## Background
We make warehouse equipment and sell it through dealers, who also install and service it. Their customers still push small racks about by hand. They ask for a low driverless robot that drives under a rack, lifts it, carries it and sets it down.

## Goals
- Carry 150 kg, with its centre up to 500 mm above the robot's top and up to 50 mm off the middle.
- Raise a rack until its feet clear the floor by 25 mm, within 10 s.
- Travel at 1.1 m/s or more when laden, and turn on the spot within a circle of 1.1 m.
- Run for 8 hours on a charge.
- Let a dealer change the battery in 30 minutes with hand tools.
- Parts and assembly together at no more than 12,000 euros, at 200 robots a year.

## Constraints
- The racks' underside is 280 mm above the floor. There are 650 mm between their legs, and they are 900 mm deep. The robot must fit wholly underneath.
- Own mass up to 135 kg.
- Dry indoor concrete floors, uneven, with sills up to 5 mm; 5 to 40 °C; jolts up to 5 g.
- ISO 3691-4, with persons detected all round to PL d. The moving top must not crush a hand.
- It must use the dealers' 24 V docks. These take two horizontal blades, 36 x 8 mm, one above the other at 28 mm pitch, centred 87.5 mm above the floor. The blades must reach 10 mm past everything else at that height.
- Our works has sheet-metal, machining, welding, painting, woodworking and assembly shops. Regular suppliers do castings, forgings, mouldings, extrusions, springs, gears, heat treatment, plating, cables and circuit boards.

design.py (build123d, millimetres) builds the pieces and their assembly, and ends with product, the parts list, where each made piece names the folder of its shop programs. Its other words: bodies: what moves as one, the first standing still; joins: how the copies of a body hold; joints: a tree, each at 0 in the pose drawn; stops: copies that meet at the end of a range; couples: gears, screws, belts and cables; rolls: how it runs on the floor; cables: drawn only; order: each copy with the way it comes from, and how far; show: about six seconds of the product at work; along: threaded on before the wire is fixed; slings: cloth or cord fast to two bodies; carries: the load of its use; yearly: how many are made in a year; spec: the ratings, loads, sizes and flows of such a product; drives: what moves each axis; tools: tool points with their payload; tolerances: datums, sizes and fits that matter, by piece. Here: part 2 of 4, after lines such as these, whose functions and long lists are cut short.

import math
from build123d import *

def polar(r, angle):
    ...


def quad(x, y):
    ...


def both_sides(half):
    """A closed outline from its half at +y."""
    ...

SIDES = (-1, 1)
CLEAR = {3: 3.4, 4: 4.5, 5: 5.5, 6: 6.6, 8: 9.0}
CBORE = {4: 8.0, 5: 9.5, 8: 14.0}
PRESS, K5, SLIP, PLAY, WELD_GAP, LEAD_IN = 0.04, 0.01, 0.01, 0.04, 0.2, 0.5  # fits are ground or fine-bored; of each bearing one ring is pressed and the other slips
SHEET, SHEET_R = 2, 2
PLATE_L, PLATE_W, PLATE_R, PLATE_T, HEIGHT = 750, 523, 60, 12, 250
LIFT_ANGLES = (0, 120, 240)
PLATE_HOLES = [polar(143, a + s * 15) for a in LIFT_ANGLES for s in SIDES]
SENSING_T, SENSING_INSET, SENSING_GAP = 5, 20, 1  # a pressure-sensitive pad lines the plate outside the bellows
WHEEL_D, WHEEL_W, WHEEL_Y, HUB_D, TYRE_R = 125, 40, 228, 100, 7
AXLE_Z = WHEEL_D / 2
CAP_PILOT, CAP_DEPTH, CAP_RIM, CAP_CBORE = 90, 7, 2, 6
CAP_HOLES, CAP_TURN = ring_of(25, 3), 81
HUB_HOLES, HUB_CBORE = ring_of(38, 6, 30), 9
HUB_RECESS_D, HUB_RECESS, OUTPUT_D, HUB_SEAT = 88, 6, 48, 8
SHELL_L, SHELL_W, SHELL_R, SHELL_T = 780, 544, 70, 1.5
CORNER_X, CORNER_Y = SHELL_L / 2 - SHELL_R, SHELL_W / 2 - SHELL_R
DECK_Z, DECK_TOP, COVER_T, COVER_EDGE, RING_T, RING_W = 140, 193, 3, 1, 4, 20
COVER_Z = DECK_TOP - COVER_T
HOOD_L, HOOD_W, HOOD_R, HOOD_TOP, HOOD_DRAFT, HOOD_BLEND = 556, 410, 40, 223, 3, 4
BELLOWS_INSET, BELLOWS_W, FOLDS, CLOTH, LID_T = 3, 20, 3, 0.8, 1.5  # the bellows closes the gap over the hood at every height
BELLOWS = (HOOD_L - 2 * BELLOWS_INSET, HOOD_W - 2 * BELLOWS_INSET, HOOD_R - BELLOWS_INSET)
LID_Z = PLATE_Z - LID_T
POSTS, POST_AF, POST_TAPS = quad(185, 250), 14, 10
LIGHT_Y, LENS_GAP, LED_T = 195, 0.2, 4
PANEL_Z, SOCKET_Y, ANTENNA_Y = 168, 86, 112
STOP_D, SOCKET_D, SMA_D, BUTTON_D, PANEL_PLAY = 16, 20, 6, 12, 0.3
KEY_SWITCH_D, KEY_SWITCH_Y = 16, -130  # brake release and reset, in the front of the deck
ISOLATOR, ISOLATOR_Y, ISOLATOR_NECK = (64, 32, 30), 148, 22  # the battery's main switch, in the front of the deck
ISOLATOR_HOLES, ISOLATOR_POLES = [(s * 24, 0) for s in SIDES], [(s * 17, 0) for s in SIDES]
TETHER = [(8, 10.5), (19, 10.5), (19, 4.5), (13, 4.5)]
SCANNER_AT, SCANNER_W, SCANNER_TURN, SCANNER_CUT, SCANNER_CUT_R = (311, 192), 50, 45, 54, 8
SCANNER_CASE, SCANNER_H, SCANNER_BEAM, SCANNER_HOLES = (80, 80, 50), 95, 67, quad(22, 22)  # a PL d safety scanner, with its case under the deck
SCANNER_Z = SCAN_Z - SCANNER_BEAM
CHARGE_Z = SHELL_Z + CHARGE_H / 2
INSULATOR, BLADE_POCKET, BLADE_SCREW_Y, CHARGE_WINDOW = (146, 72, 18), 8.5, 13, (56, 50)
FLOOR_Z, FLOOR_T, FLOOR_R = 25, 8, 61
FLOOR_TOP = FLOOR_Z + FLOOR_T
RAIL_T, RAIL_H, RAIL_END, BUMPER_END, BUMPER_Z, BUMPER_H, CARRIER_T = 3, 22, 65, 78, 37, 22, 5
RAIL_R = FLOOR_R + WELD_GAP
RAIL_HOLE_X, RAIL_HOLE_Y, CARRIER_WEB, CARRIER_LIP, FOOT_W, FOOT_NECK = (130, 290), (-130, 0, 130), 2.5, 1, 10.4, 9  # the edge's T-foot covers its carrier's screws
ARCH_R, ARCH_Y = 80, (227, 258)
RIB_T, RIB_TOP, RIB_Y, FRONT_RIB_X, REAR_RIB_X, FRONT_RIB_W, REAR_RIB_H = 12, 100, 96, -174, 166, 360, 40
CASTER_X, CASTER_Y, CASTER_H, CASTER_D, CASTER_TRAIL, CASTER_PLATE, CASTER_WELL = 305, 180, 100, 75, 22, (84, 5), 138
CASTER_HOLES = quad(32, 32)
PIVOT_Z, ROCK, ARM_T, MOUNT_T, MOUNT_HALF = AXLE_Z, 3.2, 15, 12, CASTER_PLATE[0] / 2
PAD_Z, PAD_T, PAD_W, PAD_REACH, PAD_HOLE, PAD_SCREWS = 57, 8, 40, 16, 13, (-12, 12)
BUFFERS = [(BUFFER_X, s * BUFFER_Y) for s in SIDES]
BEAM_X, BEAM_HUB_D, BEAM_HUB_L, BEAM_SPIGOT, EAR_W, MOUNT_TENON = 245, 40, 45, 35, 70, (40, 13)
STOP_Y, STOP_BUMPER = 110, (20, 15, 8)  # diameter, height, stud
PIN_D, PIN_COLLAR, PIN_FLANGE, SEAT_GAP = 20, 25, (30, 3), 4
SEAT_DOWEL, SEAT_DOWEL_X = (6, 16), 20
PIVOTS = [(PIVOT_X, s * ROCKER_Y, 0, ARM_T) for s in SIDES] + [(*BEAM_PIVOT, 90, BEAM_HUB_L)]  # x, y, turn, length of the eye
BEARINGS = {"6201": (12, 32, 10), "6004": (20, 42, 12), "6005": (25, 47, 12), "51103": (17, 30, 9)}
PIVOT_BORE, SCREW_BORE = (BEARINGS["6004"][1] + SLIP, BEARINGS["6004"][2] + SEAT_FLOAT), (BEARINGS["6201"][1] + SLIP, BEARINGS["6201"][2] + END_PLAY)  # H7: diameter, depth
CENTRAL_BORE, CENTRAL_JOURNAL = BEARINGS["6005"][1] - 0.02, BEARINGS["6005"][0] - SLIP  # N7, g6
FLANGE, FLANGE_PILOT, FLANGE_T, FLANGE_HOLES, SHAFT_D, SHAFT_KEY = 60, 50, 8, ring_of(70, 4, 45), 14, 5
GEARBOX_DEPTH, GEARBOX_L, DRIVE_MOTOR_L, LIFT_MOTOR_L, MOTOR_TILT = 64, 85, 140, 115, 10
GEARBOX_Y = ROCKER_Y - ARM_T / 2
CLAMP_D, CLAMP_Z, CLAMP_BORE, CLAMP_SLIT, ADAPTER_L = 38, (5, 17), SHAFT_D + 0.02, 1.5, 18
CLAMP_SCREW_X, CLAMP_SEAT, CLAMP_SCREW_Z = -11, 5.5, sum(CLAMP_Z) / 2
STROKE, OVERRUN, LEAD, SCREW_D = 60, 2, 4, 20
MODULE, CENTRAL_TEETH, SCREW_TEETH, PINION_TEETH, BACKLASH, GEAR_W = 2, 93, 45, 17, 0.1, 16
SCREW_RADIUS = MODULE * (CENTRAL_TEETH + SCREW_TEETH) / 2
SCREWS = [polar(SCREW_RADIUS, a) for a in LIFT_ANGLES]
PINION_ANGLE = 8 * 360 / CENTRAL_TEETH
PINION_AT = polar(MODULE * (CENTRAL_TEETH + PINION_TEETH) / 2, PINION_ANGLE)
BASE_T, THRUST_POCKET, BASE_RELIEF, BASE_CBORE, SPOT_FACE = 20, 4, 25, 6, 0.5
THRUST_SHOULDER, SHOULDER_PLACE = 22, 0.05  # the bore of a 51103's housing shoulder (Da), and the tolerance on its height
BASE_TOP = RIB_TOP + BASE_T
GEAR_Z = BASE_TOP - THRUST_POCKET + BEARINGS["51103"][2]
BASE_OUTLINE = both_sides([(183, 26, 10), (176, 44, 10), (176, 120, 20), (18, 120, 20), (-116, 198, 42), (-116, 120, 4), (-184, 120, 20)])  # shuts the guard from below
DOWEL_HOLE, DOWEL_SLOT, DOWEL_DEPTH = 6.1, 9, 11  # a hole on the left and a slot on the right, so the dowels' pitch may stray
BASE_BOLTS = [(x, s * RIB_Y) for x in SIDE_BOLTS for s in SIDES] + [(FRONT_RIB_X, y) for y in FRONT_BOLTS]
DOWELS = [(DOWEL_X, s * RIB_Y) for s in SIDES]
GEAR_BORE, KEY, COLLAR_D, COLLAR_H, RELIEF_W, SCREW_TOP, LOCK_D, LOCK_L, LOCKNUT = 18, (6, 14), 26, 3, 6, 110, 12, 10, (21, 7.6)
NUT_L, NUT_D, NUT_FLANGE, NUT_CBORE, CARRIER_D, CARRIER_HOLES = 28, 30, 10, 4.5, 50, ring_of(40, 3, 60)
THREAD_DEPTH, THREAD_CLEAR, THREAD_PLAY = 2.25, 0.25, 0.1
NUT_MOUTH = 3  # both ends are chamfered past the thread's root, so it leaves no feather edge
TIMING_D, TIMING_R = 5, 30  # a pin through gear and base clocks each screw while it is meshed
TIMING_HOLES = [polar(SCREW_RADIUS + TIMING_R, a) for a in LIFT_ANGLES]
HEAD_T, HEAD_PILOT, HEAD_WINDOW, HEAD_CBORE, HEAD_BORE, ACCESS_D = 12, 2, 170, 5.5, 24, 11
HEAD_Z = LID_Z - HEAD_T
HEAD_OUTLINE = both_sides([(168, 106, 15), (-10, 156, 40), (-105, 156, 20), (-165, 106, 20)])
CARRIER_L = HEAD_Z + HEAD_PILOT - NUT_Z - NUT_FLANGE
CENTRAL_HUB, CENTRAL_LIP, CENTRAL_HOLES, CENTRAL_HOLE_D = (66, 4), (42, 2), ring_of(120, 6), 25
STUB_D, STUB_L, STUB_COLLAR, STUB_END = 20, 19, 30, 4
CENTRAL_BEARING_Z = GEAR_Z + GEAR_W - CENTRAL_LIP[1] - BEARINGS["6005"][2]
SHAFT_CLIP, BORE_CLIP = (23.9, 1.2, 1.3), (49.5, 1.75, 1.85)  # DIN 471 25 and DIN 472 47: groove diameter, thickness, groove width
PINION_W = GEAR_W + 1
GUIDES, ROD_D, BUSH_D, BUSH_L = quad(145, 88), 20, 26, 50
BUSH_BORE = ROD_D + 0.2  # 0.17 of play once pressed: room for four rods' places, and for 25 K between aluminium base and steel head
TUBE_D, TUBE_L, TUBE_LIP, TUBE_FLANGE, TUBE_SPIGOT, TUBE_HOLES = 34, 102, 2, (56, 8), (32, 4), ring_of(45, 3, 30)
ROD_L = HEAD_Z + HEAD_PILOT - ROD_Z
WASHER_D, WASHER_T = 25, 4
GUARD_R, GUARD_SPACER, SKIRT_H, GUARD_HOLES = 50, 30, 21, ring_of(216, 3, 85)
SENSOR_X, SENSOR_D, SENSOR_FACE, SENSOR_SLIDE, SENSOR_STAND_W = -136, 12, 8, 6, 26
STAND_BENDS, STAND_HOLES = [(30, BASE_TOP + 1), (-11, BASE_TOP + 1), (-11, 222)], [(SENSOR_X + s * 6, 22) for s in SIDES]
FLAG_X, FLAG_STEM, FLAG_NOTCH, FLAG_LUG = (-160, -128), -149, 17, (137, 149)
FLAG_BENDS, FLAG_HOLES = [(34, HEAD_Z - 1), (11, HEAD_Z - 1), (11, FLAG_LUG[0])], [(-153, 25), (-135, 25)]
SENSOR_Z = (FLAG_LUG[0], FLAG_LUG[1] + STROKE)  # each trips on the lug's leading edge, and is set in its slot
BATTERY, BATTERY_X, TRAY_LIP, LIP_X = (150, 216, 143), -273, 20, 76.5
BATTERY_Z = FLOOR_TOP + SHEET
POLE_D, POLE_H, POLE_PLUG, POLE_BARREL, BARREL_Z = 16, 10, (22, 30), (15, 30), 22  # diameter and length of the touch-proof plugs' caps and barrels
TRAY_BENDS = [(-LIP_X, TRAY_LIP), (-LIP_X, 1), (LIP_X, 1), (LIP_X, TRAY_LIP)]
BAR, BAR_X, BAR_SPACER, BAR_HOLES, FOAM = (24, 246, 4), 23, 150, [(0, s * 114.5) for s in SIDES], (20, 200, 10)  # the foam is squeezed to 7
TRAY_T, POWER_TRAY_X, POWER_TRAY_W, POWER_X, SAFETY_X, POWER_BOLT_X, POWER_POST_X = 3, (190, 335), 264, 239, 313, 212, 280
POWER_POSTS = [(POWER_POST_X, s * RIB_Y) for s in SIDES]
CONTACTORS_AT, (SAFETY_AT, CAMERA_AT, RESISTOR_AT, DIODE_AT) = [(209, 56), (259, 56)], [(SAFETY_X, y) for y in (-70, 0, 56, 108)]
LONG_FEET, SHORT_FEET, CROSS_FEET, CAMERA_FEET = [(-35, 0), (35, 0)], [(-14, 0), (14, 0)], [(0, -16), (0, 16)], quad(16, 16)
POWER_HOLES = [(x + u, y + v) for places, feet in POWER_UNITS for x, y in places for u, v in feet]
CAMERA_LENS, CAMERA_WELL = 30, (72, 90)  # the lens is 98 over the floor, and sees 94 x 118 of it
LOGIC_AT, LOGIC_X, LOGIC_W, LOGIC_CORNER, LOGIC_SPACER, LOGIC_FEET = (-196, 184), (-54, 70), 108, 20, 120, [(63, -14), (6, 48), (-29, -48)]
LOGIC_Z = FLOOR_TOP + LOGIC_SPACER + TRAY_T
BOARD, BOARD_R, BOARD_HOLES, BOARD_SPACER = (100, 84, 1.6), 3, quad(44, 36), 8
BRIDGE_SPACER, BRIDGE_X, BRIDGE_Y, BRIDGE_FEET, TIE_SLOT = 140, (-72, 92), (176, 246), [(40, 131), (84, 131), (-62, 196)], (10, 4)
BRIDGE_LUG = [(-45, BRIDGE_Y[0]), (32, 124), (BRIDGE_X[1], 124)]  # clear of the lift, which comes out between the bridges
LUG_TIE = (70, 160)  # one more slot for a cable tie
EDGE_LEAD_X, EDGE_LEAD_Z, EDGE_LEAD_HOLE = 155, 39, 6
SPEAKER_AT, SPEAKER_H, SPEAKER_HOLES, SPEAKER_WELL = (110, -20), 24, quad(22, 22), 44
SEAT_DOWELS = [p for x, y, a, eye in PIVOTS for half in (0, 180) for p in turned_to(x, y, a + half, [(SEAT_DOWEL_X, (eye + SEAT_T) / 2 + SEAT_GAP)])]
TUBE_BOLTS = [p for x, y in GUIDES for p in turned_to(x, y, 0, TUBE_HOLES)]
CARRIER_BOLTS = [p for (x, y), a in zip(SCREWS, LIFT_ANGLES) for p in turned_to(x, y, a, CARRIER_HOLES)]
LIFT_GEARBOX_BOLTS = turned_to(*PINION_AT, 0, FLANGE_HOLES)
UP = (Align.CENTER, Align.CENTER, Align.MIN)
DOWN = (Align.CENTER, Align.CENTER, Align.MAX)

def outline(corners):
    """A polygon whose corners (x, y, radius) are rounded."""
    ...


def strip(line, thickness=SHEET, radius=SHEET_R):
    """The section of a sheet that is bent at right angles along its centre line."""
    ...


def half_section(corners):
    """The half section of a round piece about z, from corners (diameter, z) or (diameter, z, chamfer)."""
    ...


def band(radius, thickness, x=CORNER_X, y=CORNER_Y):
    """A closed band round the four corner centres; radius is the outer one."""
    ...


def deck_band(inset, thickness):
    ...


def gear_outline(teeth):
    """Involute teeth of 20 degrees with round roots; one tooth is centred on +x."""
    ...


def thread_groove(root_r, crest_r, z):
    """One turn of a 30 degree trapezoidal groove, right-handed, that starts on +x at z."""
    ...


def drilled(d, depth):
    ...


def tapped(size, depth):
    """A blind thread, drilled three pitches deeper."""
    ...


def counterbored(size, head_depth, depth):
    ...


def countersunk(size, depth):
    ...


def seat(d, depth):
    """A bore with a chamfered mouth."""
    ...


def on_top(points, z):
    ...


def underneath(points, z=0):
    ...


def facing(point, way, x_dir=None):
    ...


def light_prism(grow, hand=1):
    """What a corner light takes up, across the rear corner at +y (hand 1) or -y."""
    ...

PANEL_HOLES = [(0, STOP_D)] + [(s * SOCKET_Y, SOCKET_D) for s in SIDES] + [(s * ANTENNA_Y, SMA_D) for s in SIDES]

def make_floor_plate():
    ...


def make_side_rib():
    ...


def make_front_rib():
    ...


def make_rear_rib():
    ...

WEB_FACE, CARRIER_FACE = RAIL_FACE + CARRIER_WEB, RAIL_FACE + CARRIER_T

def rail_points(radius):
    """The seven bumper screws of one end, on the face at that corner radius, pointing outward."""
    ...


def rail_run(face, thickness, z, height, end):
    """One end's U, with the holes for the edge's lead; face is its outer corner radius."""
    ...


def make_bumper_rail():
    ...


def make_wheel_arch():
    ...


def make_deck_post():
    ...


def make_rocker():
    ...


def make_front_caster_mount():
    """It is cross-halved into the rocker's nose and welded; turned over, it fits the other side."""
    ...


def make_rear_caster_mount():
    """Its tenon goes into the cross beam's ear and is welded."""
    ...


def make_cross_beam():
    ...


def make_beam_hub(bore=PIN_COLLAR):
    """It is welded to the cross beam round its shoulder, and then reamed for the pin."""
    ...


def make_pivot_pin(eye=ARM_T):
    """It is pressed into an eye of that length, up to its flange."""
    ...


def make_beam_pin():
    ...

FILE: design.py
# ---------------------------------------------------------------- lift
def make_lift_base():
    with BuildPart() as base:
        extrude(outline(BASE_OUTLINE), BASE_T, dir=(0, 0, 1))
        with Locations(underneath(SCREWS)):
            seat(*SCREW_BORE)
            drilled(THRUST_SHOULDER, BASE_T)
        with Locations(on_top(SCREWS, BASE_T)):
            seat(BEARINGS["51103"][1] + 0.2, THRUST_POCKET)
        with Locations(underneath([PINION_AT])):
            seat(FLANGE_PILOT + PLAY, 4)
            drilled(BASE_RELIEF, BASE_T)
        with Locations(on_top(GUIDES, BASE_T)):
            drilled(TUBE_FLANGE[0] + 1, SPOT_FACE)
        for d, places, top in ((STUB_D, [(0, 0)], BASE_T), (TUBE_SPIGOT[0], GUIDES, BASE_T - SPOT_FACE)):
            with Locations(on_top(places, top)):
                seat(d, top)
        with Locations(underneath(DOWELS[:1])):
            seat(DOWEL_HOLE, BASE_T)
        for mouth, depth, taper in ((0, DOWEL_DEPTH, 0), (2 * LEAD_IN, LEAD_IN, 45)):
            with BuildSketch():
                with Locations(DOWELS[1]):
                    SlotOverall(DOWEL_SLOT + mouth, DOWEL_HOLE + mouth, rotation=90)
            extrude(amount=depth, taper=taper, mode=Mode.SUBTRACT)
        with Locations(on_top(LIFT_GEARBOX_BOLTS, BASE_T)):
            counterbored(5, BASE_CBORE, BASE_T)
        for d, places in ((CLEAR[6], BASE_BOLTS), (TIMING_D, TIMING_HOLES), (5, TUBE_BOLTS), (4, GUARD_HOLES + STAND_HOLES)):
            with Locations(on_top(places, BASE_T)):
                drilled(d, BASE_T)
    return base.part


SCREW_FOOT = RIB_TOP - GEAR_Z
SCREW_ROOT = SCREW_D - 2 * THREAD_DEPTH
THREAD_START = GEAR_W + COLLAR_H + RELIEF_W
KEY_Z, KEY_DEPTH = GEAR_W / 2, 3.5
SCREW_FITS = (BEARINGS["6201"][0] + K5, BEARINGS["51103"][0] - SLIP, GEAR_BORE - 0.02)
SCREW_SHOULDER = SCREW_FOOT + BEARINGS["6201"][2]
LOCK_RELIEF = (LOCK_D - 1.6, SCREW_FOOT - 0.5, SCREW_FOOT + 1.5)  # diameter, from, to


def screw_blank():
    (journal, race_seat, gear_seat), (relief, low, high) = SCREW_FITS, LOCK_RELIEF
    with BuildPart() as blank:
        revolve(half_section([(0, SCREW_FOOT - LOCK_L), (LOCK_D, SCREW_FOOT - LOCK_L, 0.8), (LOCK_D, low), (relief, low), (relief, high), (journal, high, LEAD_IN), (journal, SCREW_SHOULDER),
                              (race_seat, SCREW_SHOULDER, 0.3), (race_seat, 0.3), (gear_seat, 1), (gear_seat, GEAR_W), (COLLAR_D, GEAR_W), (COLLAR_D, GEAR_W + COLLAR_H),
                              (SCREW_ROOT - 0.3, GEAR_W + COLLAR_H), (SCREW_ROOT - 0.3, THREAD_START), (SCREW_D, THREAD_START), (SCREW_D, SCREW_TOP, 2), (0, SCREW_TOP)]), Axis.Z)
    return blank.part


def make_lift_screw():
    with BuildPart() as screw:
        add(screw_blank())
        with BuildSketch(Plane.YZ.offset(GEAR_BORE / 2 - KEY_DEPTH)):
            with Locations((0, KEY_Z)):
                SlotOverall(KEY[1], KEY[0], rotation=90)
        extrude(amount=KEY[0], mode=Mode.SUBTRACT)
        groove = thread_groove(SCREW_ROOT / 2, SCREW_D / 2, 0)
        for z in range(THREAD_START - LEAD, SCREW_TOP + LEAD, LEAD):
            add(Pos(0, 0, z) * groove, mode=Mode.SUBTRACT, clean=False)
    return screw.part


def nut_blank():
    bore = SCREW_D - LEAD
    with BuildPart() as blank:
        revolve(half_section([(bore, 0, NUT_MOUTH), (CARRIER_D, 0, LEAD_IN), (CARRIER_D, NUT_FLANGE), (NUT_D - PLAY, NUT_FLANGE), (NUT_D - PLAY, NUT_L, LEAD_IN), (bore, NUT_L, NUT_MOUTH)]), Axis.Z)
    return blank.part


def make_lift_nut():
    with BuildPart() as nut:
        add(nut_blank())
        with Locations(underneath(CARRIER_HOLES)):
            counterbored(4, NUT_CBORE, NUT_FLANGE)
        groove = thread_groove(SCREW_D / 2 + THREAD_CLEAR, (SCREW_D - LEAD) / 2, 0)
        for z in range(-LEAD - LEAD // 2, NUT_L + LEAD, LEAD):
            add(Pos(0, 0, z) * groove, mode=Mode.SUBTRACT, clean=False)
    return nut.part


def make_nut_carrier():
    with BuildPart() as carrier:
        revolve(half_section([(NUT_D, 0, 0.8), (CARRIER_D - PLAY, 0, LEAD_IN), (CARRIER_D - PLAY, CARRIER_L, LEAD_IN), (NUT_D, CARRIER_L, LEAD_IN)]), Axis.Z)
        with Locations(underneath(CARRIER_HOLES) + on_top(CARRIER_HOLES, CARRIER_L)):
            tapped(4, 9)
    return carrier.part


def keyed_gear(teeth, width, bore, key, key_depth):
    with BuildPart() as gear:
        extrude(gear_outline(teeth), width, dir=(0, 0, 1))
        with Locations(on_top([(0, 0)], width) + underneath([(0, 0)])):
            seat(bore, width)
        with Locations((0, 0, width / 2)):
            Box(bore / 2 + key_depth, key, width, align=(Align.MIN, Align.CENTER, Align.CENTER), mode=Mode.SUBTRACT)
    return gear.part


GEAR_KEYWAY, PINION_KEYWAY = 2.8, 2.3  # DIN 6885


def make_screw_gear():
    with BuildPart() as gear:
        add(keyed_gear(SCREW_TEETH, GEAR_W, GEAR_BORE, KEY[0], GEAR_KEYWAY))
        with Locations((TIMING_R, 0, GEAR_W)):
            drilled(TIMING_D, GEAR_W)
    return gear.part


def make_pinion():
    return keyed_gear(PINION_TEETH, PINION_W, SHAFT_D, SHAFT_KEY, PINION_KEYWAY)


def make_central_gear():
    bearing_z = CENTRAL_BEARING_Z - GEAR_Z
    with BuildPart() as gear:
        extrude(gear_outline(CENTRAL_TEETH), GEAR_W, dir=(0, 0, 1))
        Cylinder(CENTRAL_HUB[0] / 2, CENTRAL_HUB[1], align=DOWN)
        with Locations(underneath([(0, 0)], -CENTRAL_HUB[1])):
            seat(CENTRAL_BORE, CENTRAL_HUB[1] + GEAR_W - CENTRAL_LIP[1])
            drilled(CENTRAL_LIP[0], CENTRAL_HUB[1] + GEAR_W)
        with Locations((0, 0, bearing_z)):
            drilled(BORE_CLIP[0], BORE_CLIP[2])
        with Locations(on_top(CENTRAL_HOLES, GEAR_W)):
            drilled(CENTRAL_HOLE_D, GEAR_W)
    return gear.part


STUB_SHOULDER = CENTRAL_BEARING_Z - BASE_TOP
STUB_GROOVE = STUB_SHOULDER + BEARINGS["6005"][2]


def make_stub_axle():
    journal, clip_top = CENTRAL_JOURNAL, STUB_GROOVE + SHAFT_CLIP[2]
    with BuildPart() as axle:
        revolve(half_section([(0, -STUB_L), (STUB_D + PRESS, -STUB_L, 0.8), (STUB_D + PRESS, 0), (STUB_COLLAR, 0), (STUB_COLLAR, STUB_SHOULDER), (journal, STUB_SHOULDER), (journal, STUB_GROOVE),
                              (SHAFT_CLIP[0], STUB_GROOVE), (SHAFT_CLIP[0], clip_top), (journal, clip_top), (journal, STUB_GROOVE + STUB_END, 0.8), (0, STUB_GROOVE + STUB_END)]), Axis.Z)
    return axle.part


def make_guide_tube():
    lip, spigot, relief = TUBE_L - TUBE_LIP, TUBE_SPIGOT[0] - PLAY, BUSH_D + 0.6
    with BuildPart() as tube:
        revolve(half_section([(relief, -TUBE_SPIGOT[1], LEAD_IN), (spigot, -TUBE_SPIGOT[1], LEAD_IN), (spigot, 0), (TUBE_FLANGE[0], 0), (*TUBE_FLANGE, LEAD_IN), (TUBE_D, TUBE_FLANGE[1]), (TUBE_D, TUBE_L, 1),
                              (ROD_D + 2, TUBE_L), (ROD_D + 2, lip), (BUSH_D, lip), (BUSH_D, lip - BUSH_L + 1), (relief, lip - BUSH_L)]), Axis.Z)
        with Locations(on_top(TUBE_HOLES, TUBE_FLANGE[1])):
            drilled(CLEAR[5], TUBE_FLANGE[1])
    return tube.part


def make_guide_bush():
    with BuildPart() as bush:
        revolve(half_section([(BUSH_BORE, 0, LEAD_IN), (BUSH_D + PRESS, 0, 0.3), (BUSH_D + PRESS, BUSH_L, 0.8), (BUSH_BORE, BUSH_L, LEAD_IN)]), Axis.Z)
    return bush.part


def make_guide_rod():
    with BuildPart() as rod:
        revolve(half_section([(0, 0), (ROD_D, 0, LEAD_IN), (ROD_D, ROD_L, LEAD_IN), (0, ROD_L)]), Axis.Z)
        with Locations(underneath([(0, 0)]) + on_top([(0, 0)], ROD_L)):
            tapped(5, 14)
    return rod.part


def make_end_washer():
    with BuildPart() as washer:
        Cylinder(WASHER_D / 2, WASHER_T, align=UP)
        chamfer(washer.edges().sort_by(Axis.Z)[-1], LEAD_IN)
        with Locations((0, 0, WASHER_T)):
            countersunk(5, WASHER_T)
    return washer.part


def make_lift_head():
    with BuildPart() as head:
        with BuildSketch():
            add(outline(HEAD_OUTLINE))
            Circle(HEAD_WINDOW / 2, mode=Mode.SUBTRACT)
            with Locations(SCREWS):
                Circle(HEAD_BORE / 2, mode=Mode.SUBTRACT)
            with Locations(BASE_BOLTS[:4]):
                Circle(ACCESS_D / 2, mode=Mode.SUBTRACT)
        extrude(amount=HEAD_T, dir=(0, 0, 1))
        for d, places in ((CARRIER_D, SCREWS), (ROD_D + PLAY, GUIDES)):
            with Locations(underneath(places)):
                seat(d, HEAD_PILOT)
        for size, places in ((4, CARRIER_BOLTS), (5, GUIDES)):
            with Locations(on_top(places, HEAD_T)):
                counterbored(size, HEAD_CBORE, HEAD_T)
        for size, places in ((8, PLATE_HOLES), (4, FLAG_HOLES)):
            with Locations(on_top(places, HEAD_T)):
                drilled(size, HEAD_T)
    return head.part


def round_the_gears(radius):
    return outline([(*polar(SCREW_RADIUS + 2 * radius, a), radius) for a in LIFT_ANGLES])


def make_guard_skirt():
    with BuildPart() as skirt:
        with BuildSketch():
            add(round_the_gears(GUARD_R))
            add(round_the_gears(GUARD_R - SHELL_T), mode=Mode.SUBTRACT)
        extrude(amount=SKIRT_H, dir=(0, 0, 1))
    return skirt.part


def make_gear_guard():
    with BuildPart() as guard:
        with BuildSketch():
            add(round_the_gears(GUARD_R))
            for d, places in ((CARRIER_D + 4, SCREWS), (CLEAR[4], GUARD_HOLES), (ACCESS_D, BASE_BOLTS[:2])):
                with Locations(places):
                    Circle(d / 2, mode=Mode.SUBTRACT)
        extrude(amount=SHELL_T, dir=(0, 0, 1))
    return guard.part


def make_sensor_stand():
    with BuildPart() as stand:
        extrude(Plane.YZ.offset(SENSOR_X) * strip(STAND_BENDS), SENSOR_STAND_W / 2, both=True)
        with Locations(on_top(STAND_HOLES, BASE_TOP + SHEET)):
            drilled(CLEAR[4], SHEET)
        with BuildSketch(Plane.XZ):
            with Locations([(SENSOR_X, z) for z in SENSOR_Z]):
                SlotOverall(SENSOR_D + PANEL_PLAY + SENSOR_SLIDE, SENSOR_D + PANEL_PLAY, rotation=90)
        extrude(amount=SHEET - STAND_BENDS[1][0], mode=Mode.SUBTRACT)
    return stand.part


def make_sensor_flag():
    low, high = FLAG_LUG[1], HEAD_Z + 1
    with BuildPart() as flag:
        extrude(Plane.YZ.offset(FLAG_X[0]) * strip(FLAG_BENDS), FLAG_X[1] - FLAG_X[0], dir=(1, 0, 0))
        extrude(Plane.XZ * outline([(FLAG_STEM, low, 3), (0, low), (0, high), (FLAG_STEM, high)]), FLAG_NOTCH, both=True, mode=Mode.SUBTRACT)
        with Locations(on_top(FLAG_HOLES, HEAD_Z)):
            drilled(CLEAR[4], SHEET)
    return flag.part


# ---------------------------------------------------------------- trays and board
def bar_outline():
    with BuildSketch() as bar:
        RectangleRounded(*BAR[:2], 6)
        with Locations(BAR_HOLES):
            Circle(CLEAR[6] / 2, mode=Mode.SUBTRACT)
    return bar.sketch

def make_battery_tray():
    with BuildPart() as tray:
        extrude(Plane.XZ * strip(TRAY_BENDS), BATTERY[1] / 2, both=True)
        with BuildSketch():
            with Locations((BAR_X, 0)):
                add(bar_outline())
        extrude(amount=SHEET)
    return tray.part


def make_battery_bar():
    with BuildPart() as bar:
        extrude(bar_outline(), BAR[2], dir=(0, 0, 1))
    return bar.part


POWER_FIXINGS = [(POWER_BOLT_X, s * RIB_Y) for s in SIDES] + POWER_POSTS


def make_power_tray():
    with BuildPart() as tray:
        with BuildSketch():
            with Locations((sum(POWER_TRAY_X) / 2, 0)):
                RectangleRounded(POWER_TRAY_X[1] - POWER_TRAY_X[0], POWER_TRAY_W, 6)
            for d, places in ((CLEAR[5], POWER_FIXINGS), (CLEAR[4], POWER_HOLES), (CAMERA_LENS + 1, [CAMERA_AT])):
                with Locations(places):
                    Circle(d / 2, mode=Mode.SUBTRACT)
        extrude(amount=TRAY_T)
    return tray.part


def make_logic_tray():
    """Its cut corner lets it past the lift head, and its short end past the front scanner."""
    (front, rear), wide = LOGIC_X, LOGIC_W / 2
    with BuildPart() as tray:
        with BuildSketch():
            add(outline([(x, y, 6) for x, y in ((front, -wide), (rear - LOGIC_CORNER, -wide), (rear, LOGIC_CORNER - wide), (rear, wide), (front, wide))]))
            for size, places in ((5, LOGIC_FEET), (3, BOARD_HOLES)):
                with Locations(places):
                    Circle(CLEAR[size] / 2, mode=Mode.SUBTRACT)
        extrude(amount=TRAY_T)
    return tray.part


def make_cable_bridge():
    (x0, x1), (y0, y1) = BRIDGE_X, BRIDGE_Y
    with BuildPart() as bridge:
        with BuildSketch():
            add(outline([(x, y, 6) for x, y in ((x0, y0), *BRIDGE_LUG, (x1, y1), (x0, y1))]))
            with Locations(((x0 + x1) / 2, (y0 + y1) / 2)):
                with GridLocations(45, 20, 3, 3):
                    SlotOverall(*TIE_SLOT, mode=Mode.SUBTRACT)
            with Locations(LUG_TIE):
                SlotOverall(*TIE_SLOT, mode=Mode.SUBTRACT)
            with Locations(BRIDGE_FEET):
                Circle(CLEAR[5] / 2, mode=Mode.SUBTRACT)
        extrude(amount=TRAY_T, dir=(0, 0, 1))
    return bridge.part


def make_control_board():
    with BuildPart() as board:
        with BuildSketch():
            RectangleRounded(*BOARD[:2], BOARD_R)
            with Locations(BOARD_HOLES):
                Circle(1.6, mode=Mode.SUBTRACT)
        extrude(amount=BOARD[2])
    return board.part


# ---------------------------------------------------------------- bought parts
def round_part(corners):
    with BuildPart() as part:
        revolve(half_section(corners), Axis.Z)
    return part.part


def hex_socket(across, depth, z):
    with BuildSketch(Plane.XY.offset(z - depth)) as socket:
        RegularPolygon(across / 2, 6, major_radius=False)
    extrude(socket.sketch, depth, mode=Mode.SUBTRACT)


def make_screw(standard, size, length):
    tip = [(0, -length), (size, -length, 0.1 * size)]
    with BuildPart() as screw:
        if standard == "ISO4762":
            head = {3: 5.5, 4: 7, 5: 8.5, 6: 10, 8: 13}[size]
            revolve(half_section(tip + [(size, 0), (head, 0), (head, size, 0.08 * size), (0, size)]), Axis.Z)
            hex_socket({3: 2.5, 4: 3, 5: 4, 6: 5, 8: 6}[size], 0.55 * size, size)
        elif standard == "ISO7380":
            head, high = 1.9 * size, 0.55 * size
            revolve(half_section(tip + [(size, 0), (head, 0), (head, 0.15 * high), (0.9 * head, 0.4 * high), (0.45 * head, high), (0, high)]), Axis.Z)
            hex_socket({3: 2, 4: 2.5, 5: 3}[size], 0.6 * high, high)
        else:
            revolve(half_section(tip + [(size, -0.62 * size), (2.24 * size, 0), (0, 0)]), Axis.Z)
            hex_socket({3: 2, 4: 2.5, 5: 3, 6: 4, 8: 5}[size], 0.44 * size, 0)
    return screw.part


THIN_NUTS = {6: (10, 3.2), 12: (18, 6), 16: (24, 8), 20: (30, 10)}  # ISO 4035: across flats, height


def make_thin_nut(size):
    across, high = THIN_NUTS[size]
    with BuildPart() as nut:
        with BuildSketch():
            RegularPolygon(across / 2, 6, major_radius=False)
            Circle(size / 2, mode=Mode.SUBTRACT)
        extrude(amount=high)
    return nut.part


def make_spacer(size, length, stud):
    """A hexagon spacer: tapped at the top, and with or without a stud below."""
    with BuildPart() as spacer:
        with BuildSketch():
            RegularPolygon({3: 5.5, 4: 7, 5: 8, 6: 10}[size] / 2, 6, major_radius=False)
        extrude(amount=length)
        if stud:
            Cylinder(size / 2, stud, align=DOWN)
        with Locations((0, 0, length)):
            drilled(size, min(length, 12))
    return spacer.part


def make_bearing_ring(name, outer):
    bore, outside, width = BEARINGS[name]
    parting = bore + 0.32 * (outside - bore)
    inside, rim = (parting + 0.5, outside) if outer else (bore, parting)
    return round_part([(inside, 0), (rim, 0, 0.3), (rim, width, 0.3), (inside, width)])


def make_thrust_race(upper):
    bore, outside, high = BEARINGS["51103"]
    inside, z0, z1 = (bore, 2 * high / 3, high) if upper else (bore + 0.4, 0, 2 * high / 3)
    return round_part([(inside, z0), (outside, z0), (outside, z1), (inside, z1)])


def make_circlip(inside, outside, thickness):
    with BuildPart() as clip:
        with BuildSketch():
            Circle(outside / 2)
            Circle(inside / 2, mode=Mode.SUBTRACT)
            Rectangle(outside, inside / 6, align=(Align.MIN, Align.CENTER), mode=Mode.SUBTRACT)
        extrude(amount=thickness)
    return clip.part


def make_locknut():
    """GUK, M12 x 1, with a nylon ring."""
    d, high = LOCKNUT
    with BuildPart() as nut:
        revolve(half_section([(LOCK_D, -high), (d - 3, -high, 0.8), (d - 3, 2 - high), (d, 2 - high), (d, -1), (d - 3, 0), (LOCK_D, 0)]), Axis.Z)
        with PolarLocations(d / 2, 4):
            Box(3, 3, 2 * high, mode=Mode.SUBTRACT)
    return nut.part


def make_key():
    with BuildPart() as key:
        with BuildSketch(Plane.YZ):
            SlotOverall(KEY[1], KEY[0], rotation=90)
        extrude(amount=KEY[0])
    return key.part


def make_cable_bush():
    return round_part([(3.2, -5), (EDGE_LEAD_HOLE + 0.1, -5, LEAD_IN), (EDGE_LEAD_HOLE + 0.1, 0), (9, 0), (9, 2, LEAD_IN), (3.2, 2)])


def plain_ring(bore, d, height):
    return round_part([(bore, 0), (d, 0), (d, height), (bore, height)])


def make_beam_bumper():
    d, high, stud_length = STOP_BUMPER
    return round_part([(0, -stud_length), (6, -stud_length, 0.6), (6, 0), (d, 0), (d, high), (0, high)])


def make_sensing_pad():
    with BuildPart() as pad:
        with BuildSketch():
            RectangleRounded(PLATE_L - 2 * SENSING_INSET, PLATE_W - 2 * SENSING_INSET, PLATE_R - SENSING_INSET)
            RectangleRounded(BELLOWS[0] + 2 * SENSING_GAP, BELLOWS[1] + 2 * SENSING_GAP, BELLOWS[2] + SENSING_GAP, mode=Mode.SUBTRACT)
        extrude(amount=-SENSING_T)
    return pad.part


def make_dowel(d, length):
    return round_part([(0, 0), (d, 0, 0.6), (d, length, 0.6), (0, length)])


def make_bellows():
    height = LID_Z - HOOD_TOP
    pitch = (height - CLOTH) / FOLDS
    outer = [p for k in range(FOLDS) for p in ((0, k * pitch), (0, k * pitch + CLOTH), (BELLOWS_W - 2, (k + 0.5) * pitch + CLOTH / 2))] + [(0, height - CLOTH), (0, height)]
    inner = [p for k in range(FOLDS) for p in ((2, k * pitch + CLOTH), (BELLOWS_W, (k + 0.5) * pitch - CLOTH / 2), (BELLOWS_W, (k + 0.5) * pitch + CLOTH * 1.5), (2, (k + 1) * pitch))]
    section = outer + [(BELLOWS_W, height), (BELLOWS_W, height - CLOTH)] + inner[::-1] + [(BELLOWS_W, CLOTH), (BELLOWS_W, 0)]
    with BuildSketch() as plan:
        RectangleRounded(*BELLOWS)
    with BuildPart() as bellows:
        sweep(Plane.XZ * outline([(BELLOWS[0] / 2 - u, z) for u, z in section]), plan.sketch.wire())
    return bellows.part


SERVO_SOCKET_X, SERVO_SOCKETS = 42, (45, 11)  # power and brake, encoder


def make_servo_case(length):
    """Flange at z = 0 and shaft along +z; brake and encoder at the rear, their two sockets on +x."""
    with BuildPart() as case:
        with BuildSketch():
            RectangleRounded(FLANGE, FLANGE, 4)
            with Locations(FLANGE_HOLES):
                Circle(CLEAR[5] / 2, mode=Mode.SUBTRACT)
        extrude(amount=-FLANGE_T)
        with BuildSketch(Plane.XY.offset(-FLANGE_T)) as stator:
            Rectangle(FLANGE, FLANGE)
            chamfer(stator.vertices(), 19)
        extrude(amount=FLANGE_T + 22 - length)
        with Locations((0, 0, 22 - length)):
            Cylinder(FLANGE / 2 - 2, 22, align=DOWN)
        Cylinder(FLANGE_PILOT / 2, 3, align=UP)
        with Locations([(SERVO_SOCKET_X, 0, z - length) for z in SERVO_SOCKETS]):
            Box(15, 18, 16, align=(Align.MAX, Align.CENTER, Align.CENTER))
        revolve(half_section([(0, 3), (SHAFT_D + 0.1, 3), (SHAFT_D + 0.1, -14), (31, -14), (31, 49 - length), (SHAFT_D + 0.1, 49 - length), (SHAFT_D + 0.1, 9 - length), (0, 9 - length)]), Axis.Z, mode=Mode.SUBTRACT)
    return case.part


def shaft_key(z0, z1, grow=0, mode=Mode.ADD):
    with Locations((0, 0, z0)):
        Box(SHAFT_D / 2 + 2 + grow, SHAFT_KEY, z1 - z0, align=(Align.MIN, Align.CENTER, Align.MIN), mode=mode)


def make_servo_rotor(length):
    with BuildPart() as rotor:
        revolve(half_section([(0, 10 - length), (SHAFT_D, 10 - length), (SHAFT_D, 49.1 - length), (30, 49.1 - length), (30, -14.1), (SHAFT_D, -14.1), (SHAFT_D, 30, LEAD_IN), (0, 30)]), Axis.Z)
        shaft_key(8, 28)
    return rotor.part


INPUT_END = GEARBOX_L - 11
INPUT_FACE = facing((GEARBOX_L, 0, -GEARBOX_DEPTH / 2), (-1, 0, 0), (0, 1, 0))
CLAMP_SCREW, CLAMP_PORT = [facing((CLAMP_SCREW_X, y, CLAMP_SCREW_Z), (0, 1, 0)) for y in (CLAMP_SEAT, FLANGE / 2)]


def make_gearbox_case():
    """Output along +z from the flange at z = 0; the planetary stage and the motor's flange lie along +x."""
    motor_face = facing((GEARBOX_L, 0, -GEARBOX_DEPTH / 2), (1, 0, 0), (0, 1, 0))
    with BuildPart() as case:
        with BuildSketch():
            RectangleRounded(FLANGE, FLANGE, 4)
        extrude(amount=-GEARBOX_DEPTH)
        Cylinder(FLANGE_PILOT / 2, 3, align=UP)
        with Locations(motor_face):
            Cylinder(FLANGE / 2 - 1, GEARBOX_L - FLANGE / 2, align=DOWN)
            Box(FLANGE, FLANGE, ADAPTER_L, align=DOWN)
            for d, depth in ((FLANGE_PILOT + PLAY, 4), (CLAMP_D + 2, CLAMP_Z[1] + CLAMP_SLIT), (28.2, 36.1), (12.2, INPUT_END + 2)):
                drilled(d, depth)
            with Locations(FLANGE_HOLES):
                drilled(5, 12)
        with Locations(INPUT_FACE * CLAMP_PORT):
            seat(CBORE[5], FLANGE / 2)
        with Locations(FLANGE_HOLES):
            drilled(5, 14)
        revolve(half_section([(0, 3), (20.1, 3), (20.1, -6), (36.2, -6), (36.2, -20.1), (20.1, -20.1), (20.1, -56), (0, -56)]), Axis.Z, mode=Mode.SUBTRACT)
    return case.part


def make_gearbox_input():
    """Its collar is slit opposite the keyway, and cut half through behind, so that the screw draws it shut."""
    mouth, back = CLAMP_Z
    with BuildPart() as shaft:
        revolve(half_section([(CLAMP_BORE, mouth, LEAD_IN), (CLAMP_D, mouth), (CLAMP_D, back), (28, back), (28, 36), (12, 36), (12, INPUT_END), (0, INPUT_END), (0, 31), (CLAMP_BORE, 31)]), Axis.Z)
        shaft_key(mouth, 30, 0.3, Mode.SUBTRACT)
        for z, width, length in ((mouth, CLAMP_SLIT, back - mouth), (back, CLAMP_D, CLAMP_SLIT)):
            with Locations((0, 0, z)):
                Box(CLAMP_D / 2, width, length, align=(Align.MAX, Align.CENTER, Align.MIN), mode=Mode.SUBTRACT)
        with Locations(CLAMP_SCREW):
            Cylinder(CBORE[5] / 2, CLAMP_D / 2, align=UP, mode=Mode.SUBTRACT)
            drilled(CLEAR[5], CLAMP_SEAT)
            drilled(5, CLAMP_D)
    return shaft.part


def make_port_plug():
    return round_part([(0, -5), (CBORE[5] + 0.1, -5, LEAD_IN), (CBORE[5] + 0.1, 0), (12, 0), (12, 1, LEAD_IN), (0, 1)])


OUTPUT_CORE = [(0, -55), (20, -55), (20, -20), (36, -20), (36, -6.1), (20, -6.1), (20, 4)]
OUTPUT_FACE = WHEEL_Y + HUB_SEAT - GEARBOX_Y
PINION_SEAT = GEAR_Z + GEAR_W - PINION_W - RIB_TOP
PINION_END = PINION_SEAT + PINION_W - 0.5


def make_wheel_flange():
    with BuildPart() as output:
        revolve(half_section(OUTPUT_CORE + [(OUTPUT_D, 4), (OUTPUT_D, OUTPUT_FACE, LEAD_IN), (0, OUTPUT_FACE)]), Axis.Z)
        with Locations(on_top(HUB_HOLES, OUTPUT_FACE)):
            drilled(5, 12)
    return output.part


def make_pinion_shaft():
    with BuildPart() as output:
        revolve(half_section(OUTPUT_CORE + [(20, PINION_SEAT), (SHAFT_D - 0.02, PINION_SEAT), (SHAFT_D - 0.02, PINION_END, LEAD_IN), (0, PINION_END)]), Axis.Z)
        shaft_key(PINION_SEAT + 1, PINION_END - 1)
        with Locations((0, 0, PINION_END)):
            drilled(5, 14)
    return output.part


CASTER_AXLE = (CASTER_TRAIL, 0, CASTER_D / 2 - CASTER_H)


def make_caster_plate():
    with BuildPart() as plate:
        with BuildSketch():
            RectangleRounded(CASTER_PLATE[0], CASTER_PLATE[0], 8)
            with Locations(CASTER_HOLES):
                Circle(CLEAR[8] / 2, mode=Mode.SUBTRACT)
        extrude(amount=-CASTER_PLATE[1])
        Cylinder(30, 13, align=DOWN)
        revolve(half_section([(0, -1), (30.2, -1), (30.2, -6), (16.1, -6), (16.1, -13), (0, -13)]), Axis.Z, mode=Mode.SUBTRACT)
    return plate.part


def make_caster_fork():
    x, _, z = CASTER_AXLE
    with BuildPart() as fork:
        revolve(half_section([(0, -21), (62, -21, 2), (62, -13), (16, -13), (16, -5.9), (30, -5.9), (30, -2), (0, -2)]), Axis.Z)
        extrude(Plane.XZ * outline([(-24, -20), (x - 8, z - 14, 10), (x + 15, z - 14, 10), (28, -20)]), 5, both=True)
        with Locations(facing((x, 5, z), (0, 1, 0))):
            drilled(12.1, 10)
    return fork.part


def make_caster_wheel():
    half = [(6, 5.2), (12, 5.2), (12, 6), (CASTER_D / 2, 6, 3), (CASTER_D / 2, 24, 3), (27, 24), (26, 21), (10, 21), (10, 24), (0, 24)]
    with BuildPart() as twin:
        revolve(outline(both_sides(half)), Axis.Y)
    return twin.part


def make_edge_carrier():
    with BuildPart() as carrier:
        add(rail_run(CARRIER_FACE, CARRIER_T, BUMPER_Z - BUMPER_H / 2, BUMPER_H, BUMPER_END))
        for face, width in ((CARRIER_FACE - CARRIER_LIP, FOOT_W), (CARRIER_FACE, FOOT_NECK)):
            extrude(Pos(0, 0, BUMPER_Z) * band(face, face - WEB_FACE), width / 2, both=True, mode=Mode.SUBTRACT)
        with Locations([facing(*place) for place in rail_points(WEB_FACE)]):
            countersunk(3, CARRIER_WEB)
    return carrier.part


def make_contact_edge():
    x, y, slot = CORNER_X + CARRIER_FACE, CORNER_Y + CARRIER_FACE, CARRIER_T - CARRIER_WEB
    with BuildPart() as edge:
        with BuildLine() as path:
            FilletPolyline([(BUMPER_END, -y, BUMPER_Z), (x, -y, BUMPER_Z), (x, y, BUMPER_Z), (BUMPER_END, y, BUMPER_Z)], radius=CARRIER_FACE)
        with BuildSketch(Plane.YZ.offset(BUMPER_END)):
            with Locations((-y, BUMPER_Z)):
                Circle(BUMPER_H / 2)
                Rectangle(BUMPER_H, BUMPER_H, align=(Align.MIN, Align.CENTER), mode=Mode.SUBTRACT)
                add(outline(both_sides([(0, FOOT_NECK / 2), (CARRIER_LIP, FOOT_NECK / 2), (CARRIER_LIP, FOOT_W / 2), (slot - 0.2, FOOT_NECK / 2 - 0.5)])))
        sweep(path=path.line)
    return edge.part


def make_led_strip(hand):
    with BuildPart() as strip_light:
        extrude(Pos(0, 0, DECK_Z) * deck_band(SHEET, LED_T), COVER_Z - DECK_Z)
        add(light_prism(3, hand), mode=Mode.INTERSECT)
    return strip_light.part


def make_stop_body():
    return round_part([(0, -36), (STOP_D - 1, -36), (STOP_D - 1, -16), (STOP_D, -16), (STOP_D, 0), (20, 0), (20, 4, 1), (14, 4), (14, 7), (0, 7)])


def make_stop_knob():
    with BuildPart() as knob:
        revolve(Plane.XZ * outline([(0, 7), (12, 7, 1), (12, 19, 3), (0, 21)]), Axis.Z)
    return knob.part


def make_panel_socket(poles=5, pin=1, keys=1):
    """Its pins and keys admit only its own plug."""
    shroud, floor = SOCKET_D - 5, -3
    with BuildPart() as socket:
        revolve(half_section([(0, -24), (SOCKET_D - 3, -24), (SOCKET_D - 3, -15), (SOCKET_D, -15), (SOCKET_D, 0), (29, 0), (29, 4, 1), (SOCKET_D - 2, 4), (SOCKET_D - 2, 9), (shroud, 9), (shroud, floor), (0, floor)]), Axis.Z)
        with Locations((0, 0, floor)):
            with PolarLocations(4, poles):
                Cylinder(pin / 2, 9, align=UP)
            with PolarLocations(shroud / 2, keys, 90):
                Box(2, 2, 11, align=UP)
    return socket.part


def make_charger_socket():
    return make_panel_socket(2, 2.5, 3)


def make_socket_cap():
    with BuildPart() as cap:
        revolve(half_section([(0, 9), (SOCKET_D - 2, 9), (SOCKET_D - 2, 4), (23, 4), (23, 11, 1), (0, 11)]), Axis.Z)
        with Locations((0, 0, 4)):
            with PolarLocations(12, 12):
                Cylinder(1.2, 7, align=UP, mode=Mode.SUBTRACT)
        extrude(Plane.YZ * strip(TETHER, 1, 2), 2, both=True)
    return cap.part


def make_antenna_jack():
    with BuildPart() as jack:
        with BuildSketch():
            RegularPolygon(4.5, 6, major_radius=False)
        extrude(amount=4)
        Cylinder(SMA_D / 2, 12, align=DOWN)
        Cylinder(SMA_D / 2, 11, align=UP)
    return jack.part


ANTENNA_KNEE, ANTENNA_L = 30, 80


def make_antenna():
    with BuildPart() as antenna:
        revolve(half_section([(SMA_D, 4), (9.5, 4), (9.5, 16), (8.5, 17), (8.5, ANTENNA_KNEE), (0, ANTENNA_KNEE), (0, 12), (SMA_D, 12)]), Axis.Z)
        with Locations((0, 0, ANTENNA_KNEE)):
            Sphere(4.8)
        revolve(Plane.XZ * outline([(0, ANTENNA_KNEE), (0, ANTENNA_KNEE + 4), (ANTENNA_L, ANTENNA_KNEE + 3.4, 2.5), (ANTENNA_L, ANTENNA_KNEE)]), Axis((0, 0, ANTENNA_KNEE), (1, 0, 0)))
    return antenna.part


def make_power_button():
    return round_part([(0, -20), (BUTTON_D, -20), (BUTTON_D, 0), (14, 0), (14, 1.5, 0.8), (9.5, 1.5), (9.5, 0.8), (0, 0.8)])


def make_key_switch():
    with BuildPart() as switch:
        revolve(half_section([(0, -36), (KEY_SWITCH_D - 1, -36), (KEY_SWITCH_D - 1, -16), (KEY_SWITCH_D, -16), (KEY_SWITCH_D, 0), (20, 0), (20, 3, 1), (12, 3), (12, 4), (0, 4)]), Axis.Z)
        with Locations((0, 0, 4)):
            Box(1.5, 7, 10, align=DOWN, mode=Mode.SUBTRACT)
    return switch.part


def isolator_spindle(mode=Mode.ADD):
    Box(6, 6, 10, mode=mode)
    with Locations((0, 0, -4)):
        Cylinder(6, 3, align=DOWN, mode=mode)


def make_isolator():
    """Its two studs stand in insulating boots."""
    with BuildPart() as switch:
        with BuildSketch(Plane.XY.offset(-SHEET)):
            RectangleRounded(*ISOLATOR[:2], 6)
        extrude(amount=-ISOLATOR[2])
        Cylinder(ISOLATOR_NECK / 2, 3 * SHEET)
        isolator_spindle(Mode.SUBTRACT)
        with Locations(on_top(ISOLATOR_HOLES, -SHEET)):
            drilled(4, 10)
        with Locations(on_top(ISOLATOR_POLES, -SHEET - ISOLATOR[2])):
            Cylinder(POLE_D / 2, POLE_H, align=DOWN)
    return switch.part


def make_isolator_knob():
    """Its wing takes a padlock."""
    with BuildPart() as knob:
        revolve(half_section([(0, 3), (ISOLATOR_NECK - 1, 3), (ISOLATOR_NECK - 1, 16, 1.5), (0, 16)]), Axis.Z)
        isolator_spindle()
        with Locations([(s * 12, 0, 6) for s in SIDES]):
            Box(18, 2 * ISOLATOR_NECK, 12, align=UP, mode=Mode.SUBTRACT)
        with Locations(facing((3, 0, 11), (1, 0, 0))):
            drilled(5, 6)
    return knob.part


def make_sensor():
    return round_part([(0, -45), (SENSOR_D - 2, -45), (SENSOR_D - 2, -38), (SENSOR_D, -38), (SENSOR_D, 0, LEAD_IN), (0, 0)])


def cased(size, radius, feet, thread, sockets=(), socket=(12, 12, 8)):
    """A unit in its case: tapped from below, with its keyed sockets or terminals on top."""
    with BuildPart() as unit:
        with BuildSketch():
            RectangleRounded(*size[:2], radius)
        extrude(amount=size[2])
        if feet:
            with Locations(underneath(feet)):
                drilled(thread, 8)
        if sockets:
            with Locations(on_top(sockets, size[2])):
                Box(*socket, align=UP)
    return unit.part


PORT = (10, 10, 6)
SCANNER_PORTS = [facing((s * 10, -SCANNER_CASE[1] / 2, 44), (0, -1, 0)) for s in SIDES]


def make_scanner():
    # The head is drawn to the cover's opening; that of a catalogue unit may be wider
    deck = DECK_TOP - SCANNER_Z
    with BuildPart() as scanner:
        add(cased(SCANNER_CASE, 10, SCANNER_HOLES, 4))
        with BuildSketch(Plane.XY.offset(SCANNER_CASE[2])):
            RectangleRounded(SCANNER_W, SCANNER_W, 6)
        extrude(amount=deck - SCANNER_CASE[2])
        revolve(half_section([(0, deck), (45, deck), (45, deck + 1.5), (42, deck + 2.5), (40, SCANNER_H - 7), (42, SCANNER_H - 6), (42, SCANNER_H, 2), (0, SCANNER_H)]), Axis.Z)
        with Locations(SCANNER_PORTS):
            Box(*PORT, align=UP)
    return scanner.part


BATTERY_POLES = [(55, y) for y in (-70, 60, 90)]  # CAN, minus, plus
POLE_KEYS = [Pos(x, y, BATTERY[2]) * Rot(0, 0, a) for (x, y), a in zip(BATTERY_POLES[1:], (45, 110))]
ROW, STUD = [(x, 0) for x in range(-39, 27, 13)], (8, 8, 8)
UNITS = {  # size, feet, terminals on top
    "drive": ((94, 30, 70), LONG_FEET, ROW[:5]), "converter": ((92, 20, 60), LONG_FEET, ROW[1:]), "fuses": ((92, 26, 24), LONG_FEET, ROW),
    "drive fuses": ((84, 20, 24), LONG_FEET, [(x, 0) for x in (-26, 8, 17, 26)]), "minus": ((92, 14, 14), LONG_FEET, [(x, 0) for x in (-39, -18, -9, 0, 9, 22, 34)]),
    "contactor": ((38, 38, 52), SHORT_FEET, [(0, -10), (0, 10), (13, 0)]), "resistor": ((28, 50, 16), CROSS_FEET, [(0, -10), (0, 10)]), "diode": ((36, 44, 20), CROSS_FEET, quad(9, 12)),
    "safety": ((44, 90, 36), CROSS_FEET, [(-8, 11 * (k - 3.5)) for k in range(8)] + [(8, y) for y in range(-40, 41, 10)]), "camera": ((44, 44, 40), CAMERA_FEET, [(0, 12)]),
}
DRIVE_SIZE, COMPUTER_SIZE = UNITS["drive"][0], (100, 84, 28)
DRIVE_PORTS = [facing((DRIVE_SIZE[0] / 2, s * 5.5, 57), (1, 0, 0)) for s in SIDES]  # encoder signals out, control
COMPUTER_PORTS = [facing((x, -COMPUTER_SIZE[1] / 2, 14), (0, -1, 0)) for x in (6, 22)] + [facing((COMPUTER_SIZE[0] / 2, y, 14), (1, 0, 0)) for y in (-8, 6, 20, 34)]


def tray_unit(kind, radius=2, socket=STUD):
    size, feet, terminals = UNITS[kind]
    return cased(size, radius, feet, 4, terminals, socket)


def make_battery():
    with BuildPart() as pack:
        Box(*BATTERY, align=UP)
        fillet(pack.edges(), 4)
        with Locations(on_top(BATTERY_POLES, BATTERY[2])):
            Cylinder(POLE_D / 2, POLE_H, align=UP)
        with Locations([key * Pos(POLE_D / 2, 0) for key in POLE_KEYS]):
            Box(3, 3, POLE_H, align=UP)
    return pack.part


def make_battery_plug():
    d, high = POLE_PLUG
    with BuildPart() as plug:
        revolve(half_section([(POLE_D, 0), (d, 0), (d, high, 0.4), (0, high), (0, POLE_H), (POLE_D, POLE_H)]), Axis.Z)
        with Locations((POLE_D / 2, 0)):
            Box(3, 3, POLE_H, align=UP, mode=Mode.SUBTRACT)
        with Locations(facing((0, 0, BARREL_Z), (1, 0, 0))):
            Cylinder(POLE_BARREL[0] / 2, POLE_BARREL[1], align=UP)
    return plug.part


def make_foam_strip():
    with BuildPart() as foam:
        Box(*FOAM, align=DOWN)
    return foam.part


def make_servo_drive():
    with BuildPart() as drive:
        add(tray_unit("drive", socket=(12, 20, 8)))
        with Locations(DRIVE_PORTS):
            Box(*PORT, align=UP)
        with Locations((0, DRIVE_SIZE[1] / 2, 8)):
            with GridLocations(8, 0, 11, 1):
                Box(4, 8, DRIVE_SIZE[2] - 12, align=UP, mode=Mode.SUBTRACT)
    return drive.part


def make_computer():
    with BuildPart() as computer:
        add(cased(COMPUTER_SIZE, 4, BOARD_HOLES, 3))
        with Locations((0, 0, COMPUTER_SIZE[2])):
            with GridLocations(0, 8, 1, 9):
                Box(COMPUTER_SIZE[0], 4, 5, align=DOWN, mode=Mode.SUBTRACT)
        with Locations(COMPUTER_PORTS):
            Box(*PORT, align=UP)
    return computer.part


def make_camera():
    with BuildPart() as camera:
        add(tray_unit("camera", 4))
        Cylinder(CAMERA_LENS / 2, TRAY_T, align=DOWN)
    return camera.part


def make_speaker():
    with BuildPart() as speaker:
        with BuildSketch():
            RectangleRounded(54, 54, 5)
            with Locations(SPEAKER_HOLES):
                Circle(CLEAR[4] / 2, mode=Mode.SUBTRACT)
        extrude(amount=3)
        revolve(half_section([(0, 3), (48, 3), (30, 14), (30, SPEAKER_H, 1), (0, SPEAKER_H)]), Axis.Z)
        Cone(SPEAKER_WELL / 2, 8, 8, align=UP, mode=Mode.SUBTRACT)
    return speaker.part


# ---------------------------------------------------------------- places
FLIP = Rot(180, 0, 0)
HALF_TURNS = [Rot(0, 0, 180), Rot(0, 0, 0)]  # front, rear
TILT = polar(1, MOTOR_TILT)
PIVOT_AT = [Pos(x, y, PIVOT_Z) * Rot(0, 0, a) * Rot(90, 0, 0) for x, y, a, _ in PIVOTS]
SEAT_AT = [p * Rot(0, a, 0) * Pos(0, 0, -eye / 2 - SEAT_GAP) for p, (*_, eye) in zip(PIVOT_AT, PIVOTS) for a in (0, 180)]
CASTERS = quad(CASTER_X, CASTER_Y)
MOUNT_AT = underneath(CASTERS[:1], CASTER_H + MOUNT_T) + on_top(CASTERS[1:], CASTER_H)
PAD_AT = [Pos(x, y, PAD_Z) * turn for (x, y), turn in zip(BUFFERS, HALF_TURNS)]
GEARBOX_AT = [facing((0, s * GEARBOX_Y, AXLE_Z), (0, s, 0), (TILT[0], 0, TILT[1])) for s in SIDES] + [Pos(*PINION_AT, RIB_TOP) * Rot(0, 0, 180)]
MOTOR_WAYS = [((-TILT[0], 0, -TILT[1]), (-TILT[1], 0, TILT[0]))] * 2 + [((1, 0, 0), (0, -1, 0))]
MOTOR_AT = [facing((box * Pos(GEARBOX_L, 0, -GEARBOX_DEPTH / 2)).position, *way) for box, way in zip(GEARBOX_AT, MOTOR_WAYS)]
INPUT_AT = [box * INPUT_FACE for box in GEARBOX_AT]
WHEEL_AT = [facing((0, s * WHEEL_Y, AXLE_Z), (0, s, 0), (polar(1, CAP_TURN)[0], 0, polar(1, CAP_TURN)[1])) for s in SIDES]
CAP_AT = [w * Pos(0, 0, WHEEL_W - CAP_DEPTH) for w in WHEEL_AT]
SCREW_AT = [Pos(x, y, 0) * Rot(0, 0, a) for (x, y), a in zip(SCREWS, LIFT_ANGLES)]
PINION_PLACE = Pos(*PINION_AT, RIB_TOP) * Rot(0, 0, PINION_ANGLE)
CHARGE_AT = facing((SHELL_L / 2, 0, CHARGE_Z), (1, 0, 0), (0, 1, 0))
PANEL_AT = [facing((PLATE_L / 2, y, PANEL_Z), (1, 0, 0), (0, math.copysign(1, y), 0)) for y, _ in PANEL_HOLES]
SENSOR_AT = [facing((SENSOR_X, SENSOR_FACE, z), (0, 1, 0), (1, 0, 0)) for z in SENSOR_Z]
STAND_FACE = STAND_BENDS[1][0] + SHEET / 2 - SENSOR_FACE
LOGIC_PLACES = [Pos(LOGIC_AT[0], -LOGIC_AT[1], LOGIC_Z) * FLIP, Pos(*LOGIC_AT, LOGIC_Z - TRAY_T)]
BOARD_AT, COMPUTER_AT = Pos(LOGIC_AT[0], -LOGIC_AT[1], LOGIC_Z + BOARD_SPACER), Pos(*LOGIC_AT, LOGIC_Z)
BAR_AT = Pos(BATTERY_X + BAR_X, 0, BATTERY_Z + BAR_SPACER)
POLE_PLUG_AT = [Pos(BATTERY_X, 0, BATTERY_Z) * key for key in POLE_KEYS]
BLADE_ROOT = -SHELL_T - BLADE_POCKET

SCANNER_PLACES = [turn * Pos(*SCANNER_AT, SCANNER_Z) * Rot(0, 0, -SCANNER_TURN) for turn in HALF_TURNS]
SHELF_PLACES = [scanner * Rot(0, 0, 90) for scanner in SCANNER_PLACES]
RIB_AT = [Pos(0, s * RIB_Y + RIB_T / 2, FLOOR_TOP) * Rot(90, 0, 0) for s in SIDES] + [facing((x - RIB_T / 2, 0, FLOOR_TOP), (1, 0, 0), (0, 1, 0)) for x in (FRONT_RIB_X, REAR_RIB_X)]

if __name__ == "__main__":
    cap_screw = lambda size, length: make_screw("ISO4762", size, length)
    sunk_screw = lambda size, length: make_screw("ISO10642", size, length)
    button_screw = lambda size, length: make_screw("ISO7380", size, length)
    copies_of = lambda piece, places: [place * piece for place in places]
    within = lambda frames, places: [frame * place for frame in frames for place in places]
    case, coupling = make_gearbox_case(), make_gearbox_input()
    assembly = Compound(children=[
        Pos(0, 0, FLOOR_Z) * make_floor_plate(),  # Floor plate-1
        *copies_of(make_side_rib(), RIB_AT[:2]),  # Side rib
        RIB_AT[2] * make_front_rib(),  # Front rib-1
        RIB_AT[3] * make_rear_rib(),  # Rear rib-1
        *copies_of(make_bumper_rail(), HALF_TURNS),  # Bumper rail
        *copies_of(make_wheel_arch(), within(HALF_TURNS, [Pos(0, ARCH_Y[0], AXLE_Z)])),  # Wheel arch
        *copies_of(make_edge_carrier(), HALF_TURNS),  # Edge carrier
        *copies_of(make_contact_edge(), HALF_TURNS),  # Contact edge
        *copies_of(sunk_screw(3, 8), within(HALF_TURNS, [facing(*place) for place in rail_points(WEB_FACE)])),  # Edge screw
        *copies_of(make_cable_bush(), [facing((s * EDGE_LEAD_X, -CORNER_Y - RAIL_R, EDGE_LEAD_Z), (0, 1, 0)) for s in SIDES]),  # Cable bush
        *copies_of(make_deck_post(), on_top(POSTS, FLOOR_TOP)),  # Deck post
        *copies_of(sunk_screw(6, 16), underneath(POSTS, FLOOR_Z)),  # Post screw
        *copies_of(make_dowel(*SEAT_DOWEL), on_top(SEAT_DOWELS, FLOOR_Z)),  # Seat dowel
        *copies_of(make_rocker(), within(PIVOT_AT[:2], [Pos(0, 0, -ARM_T / 2)])),  # Rocker
        *copies_of(make_front_caster_mount(), MOUNT_AT[:2]),  # Front caster mount
        *copies_of(make_pivot_pin(), PIVOT_AT[:2]),  # Pivot pin
        PIVOT_AT[2] * Pos(0, 0, BEAM_HUB_L / 2 - ARM_T) * make_cross_beam(),  # Cross beam-1
        PIVOT_AT[2] * Pos(0, 0, -BEAM_HUB_L / 2) * make_beam_hub(),  # Beam hub-1
        *copies_of(make_rear_caster_mount(), MOUNT_AT[2:]),  # Rear caster mount
        PIVOT_AT[2] * make_beam_pin(),  # Beam pin-1
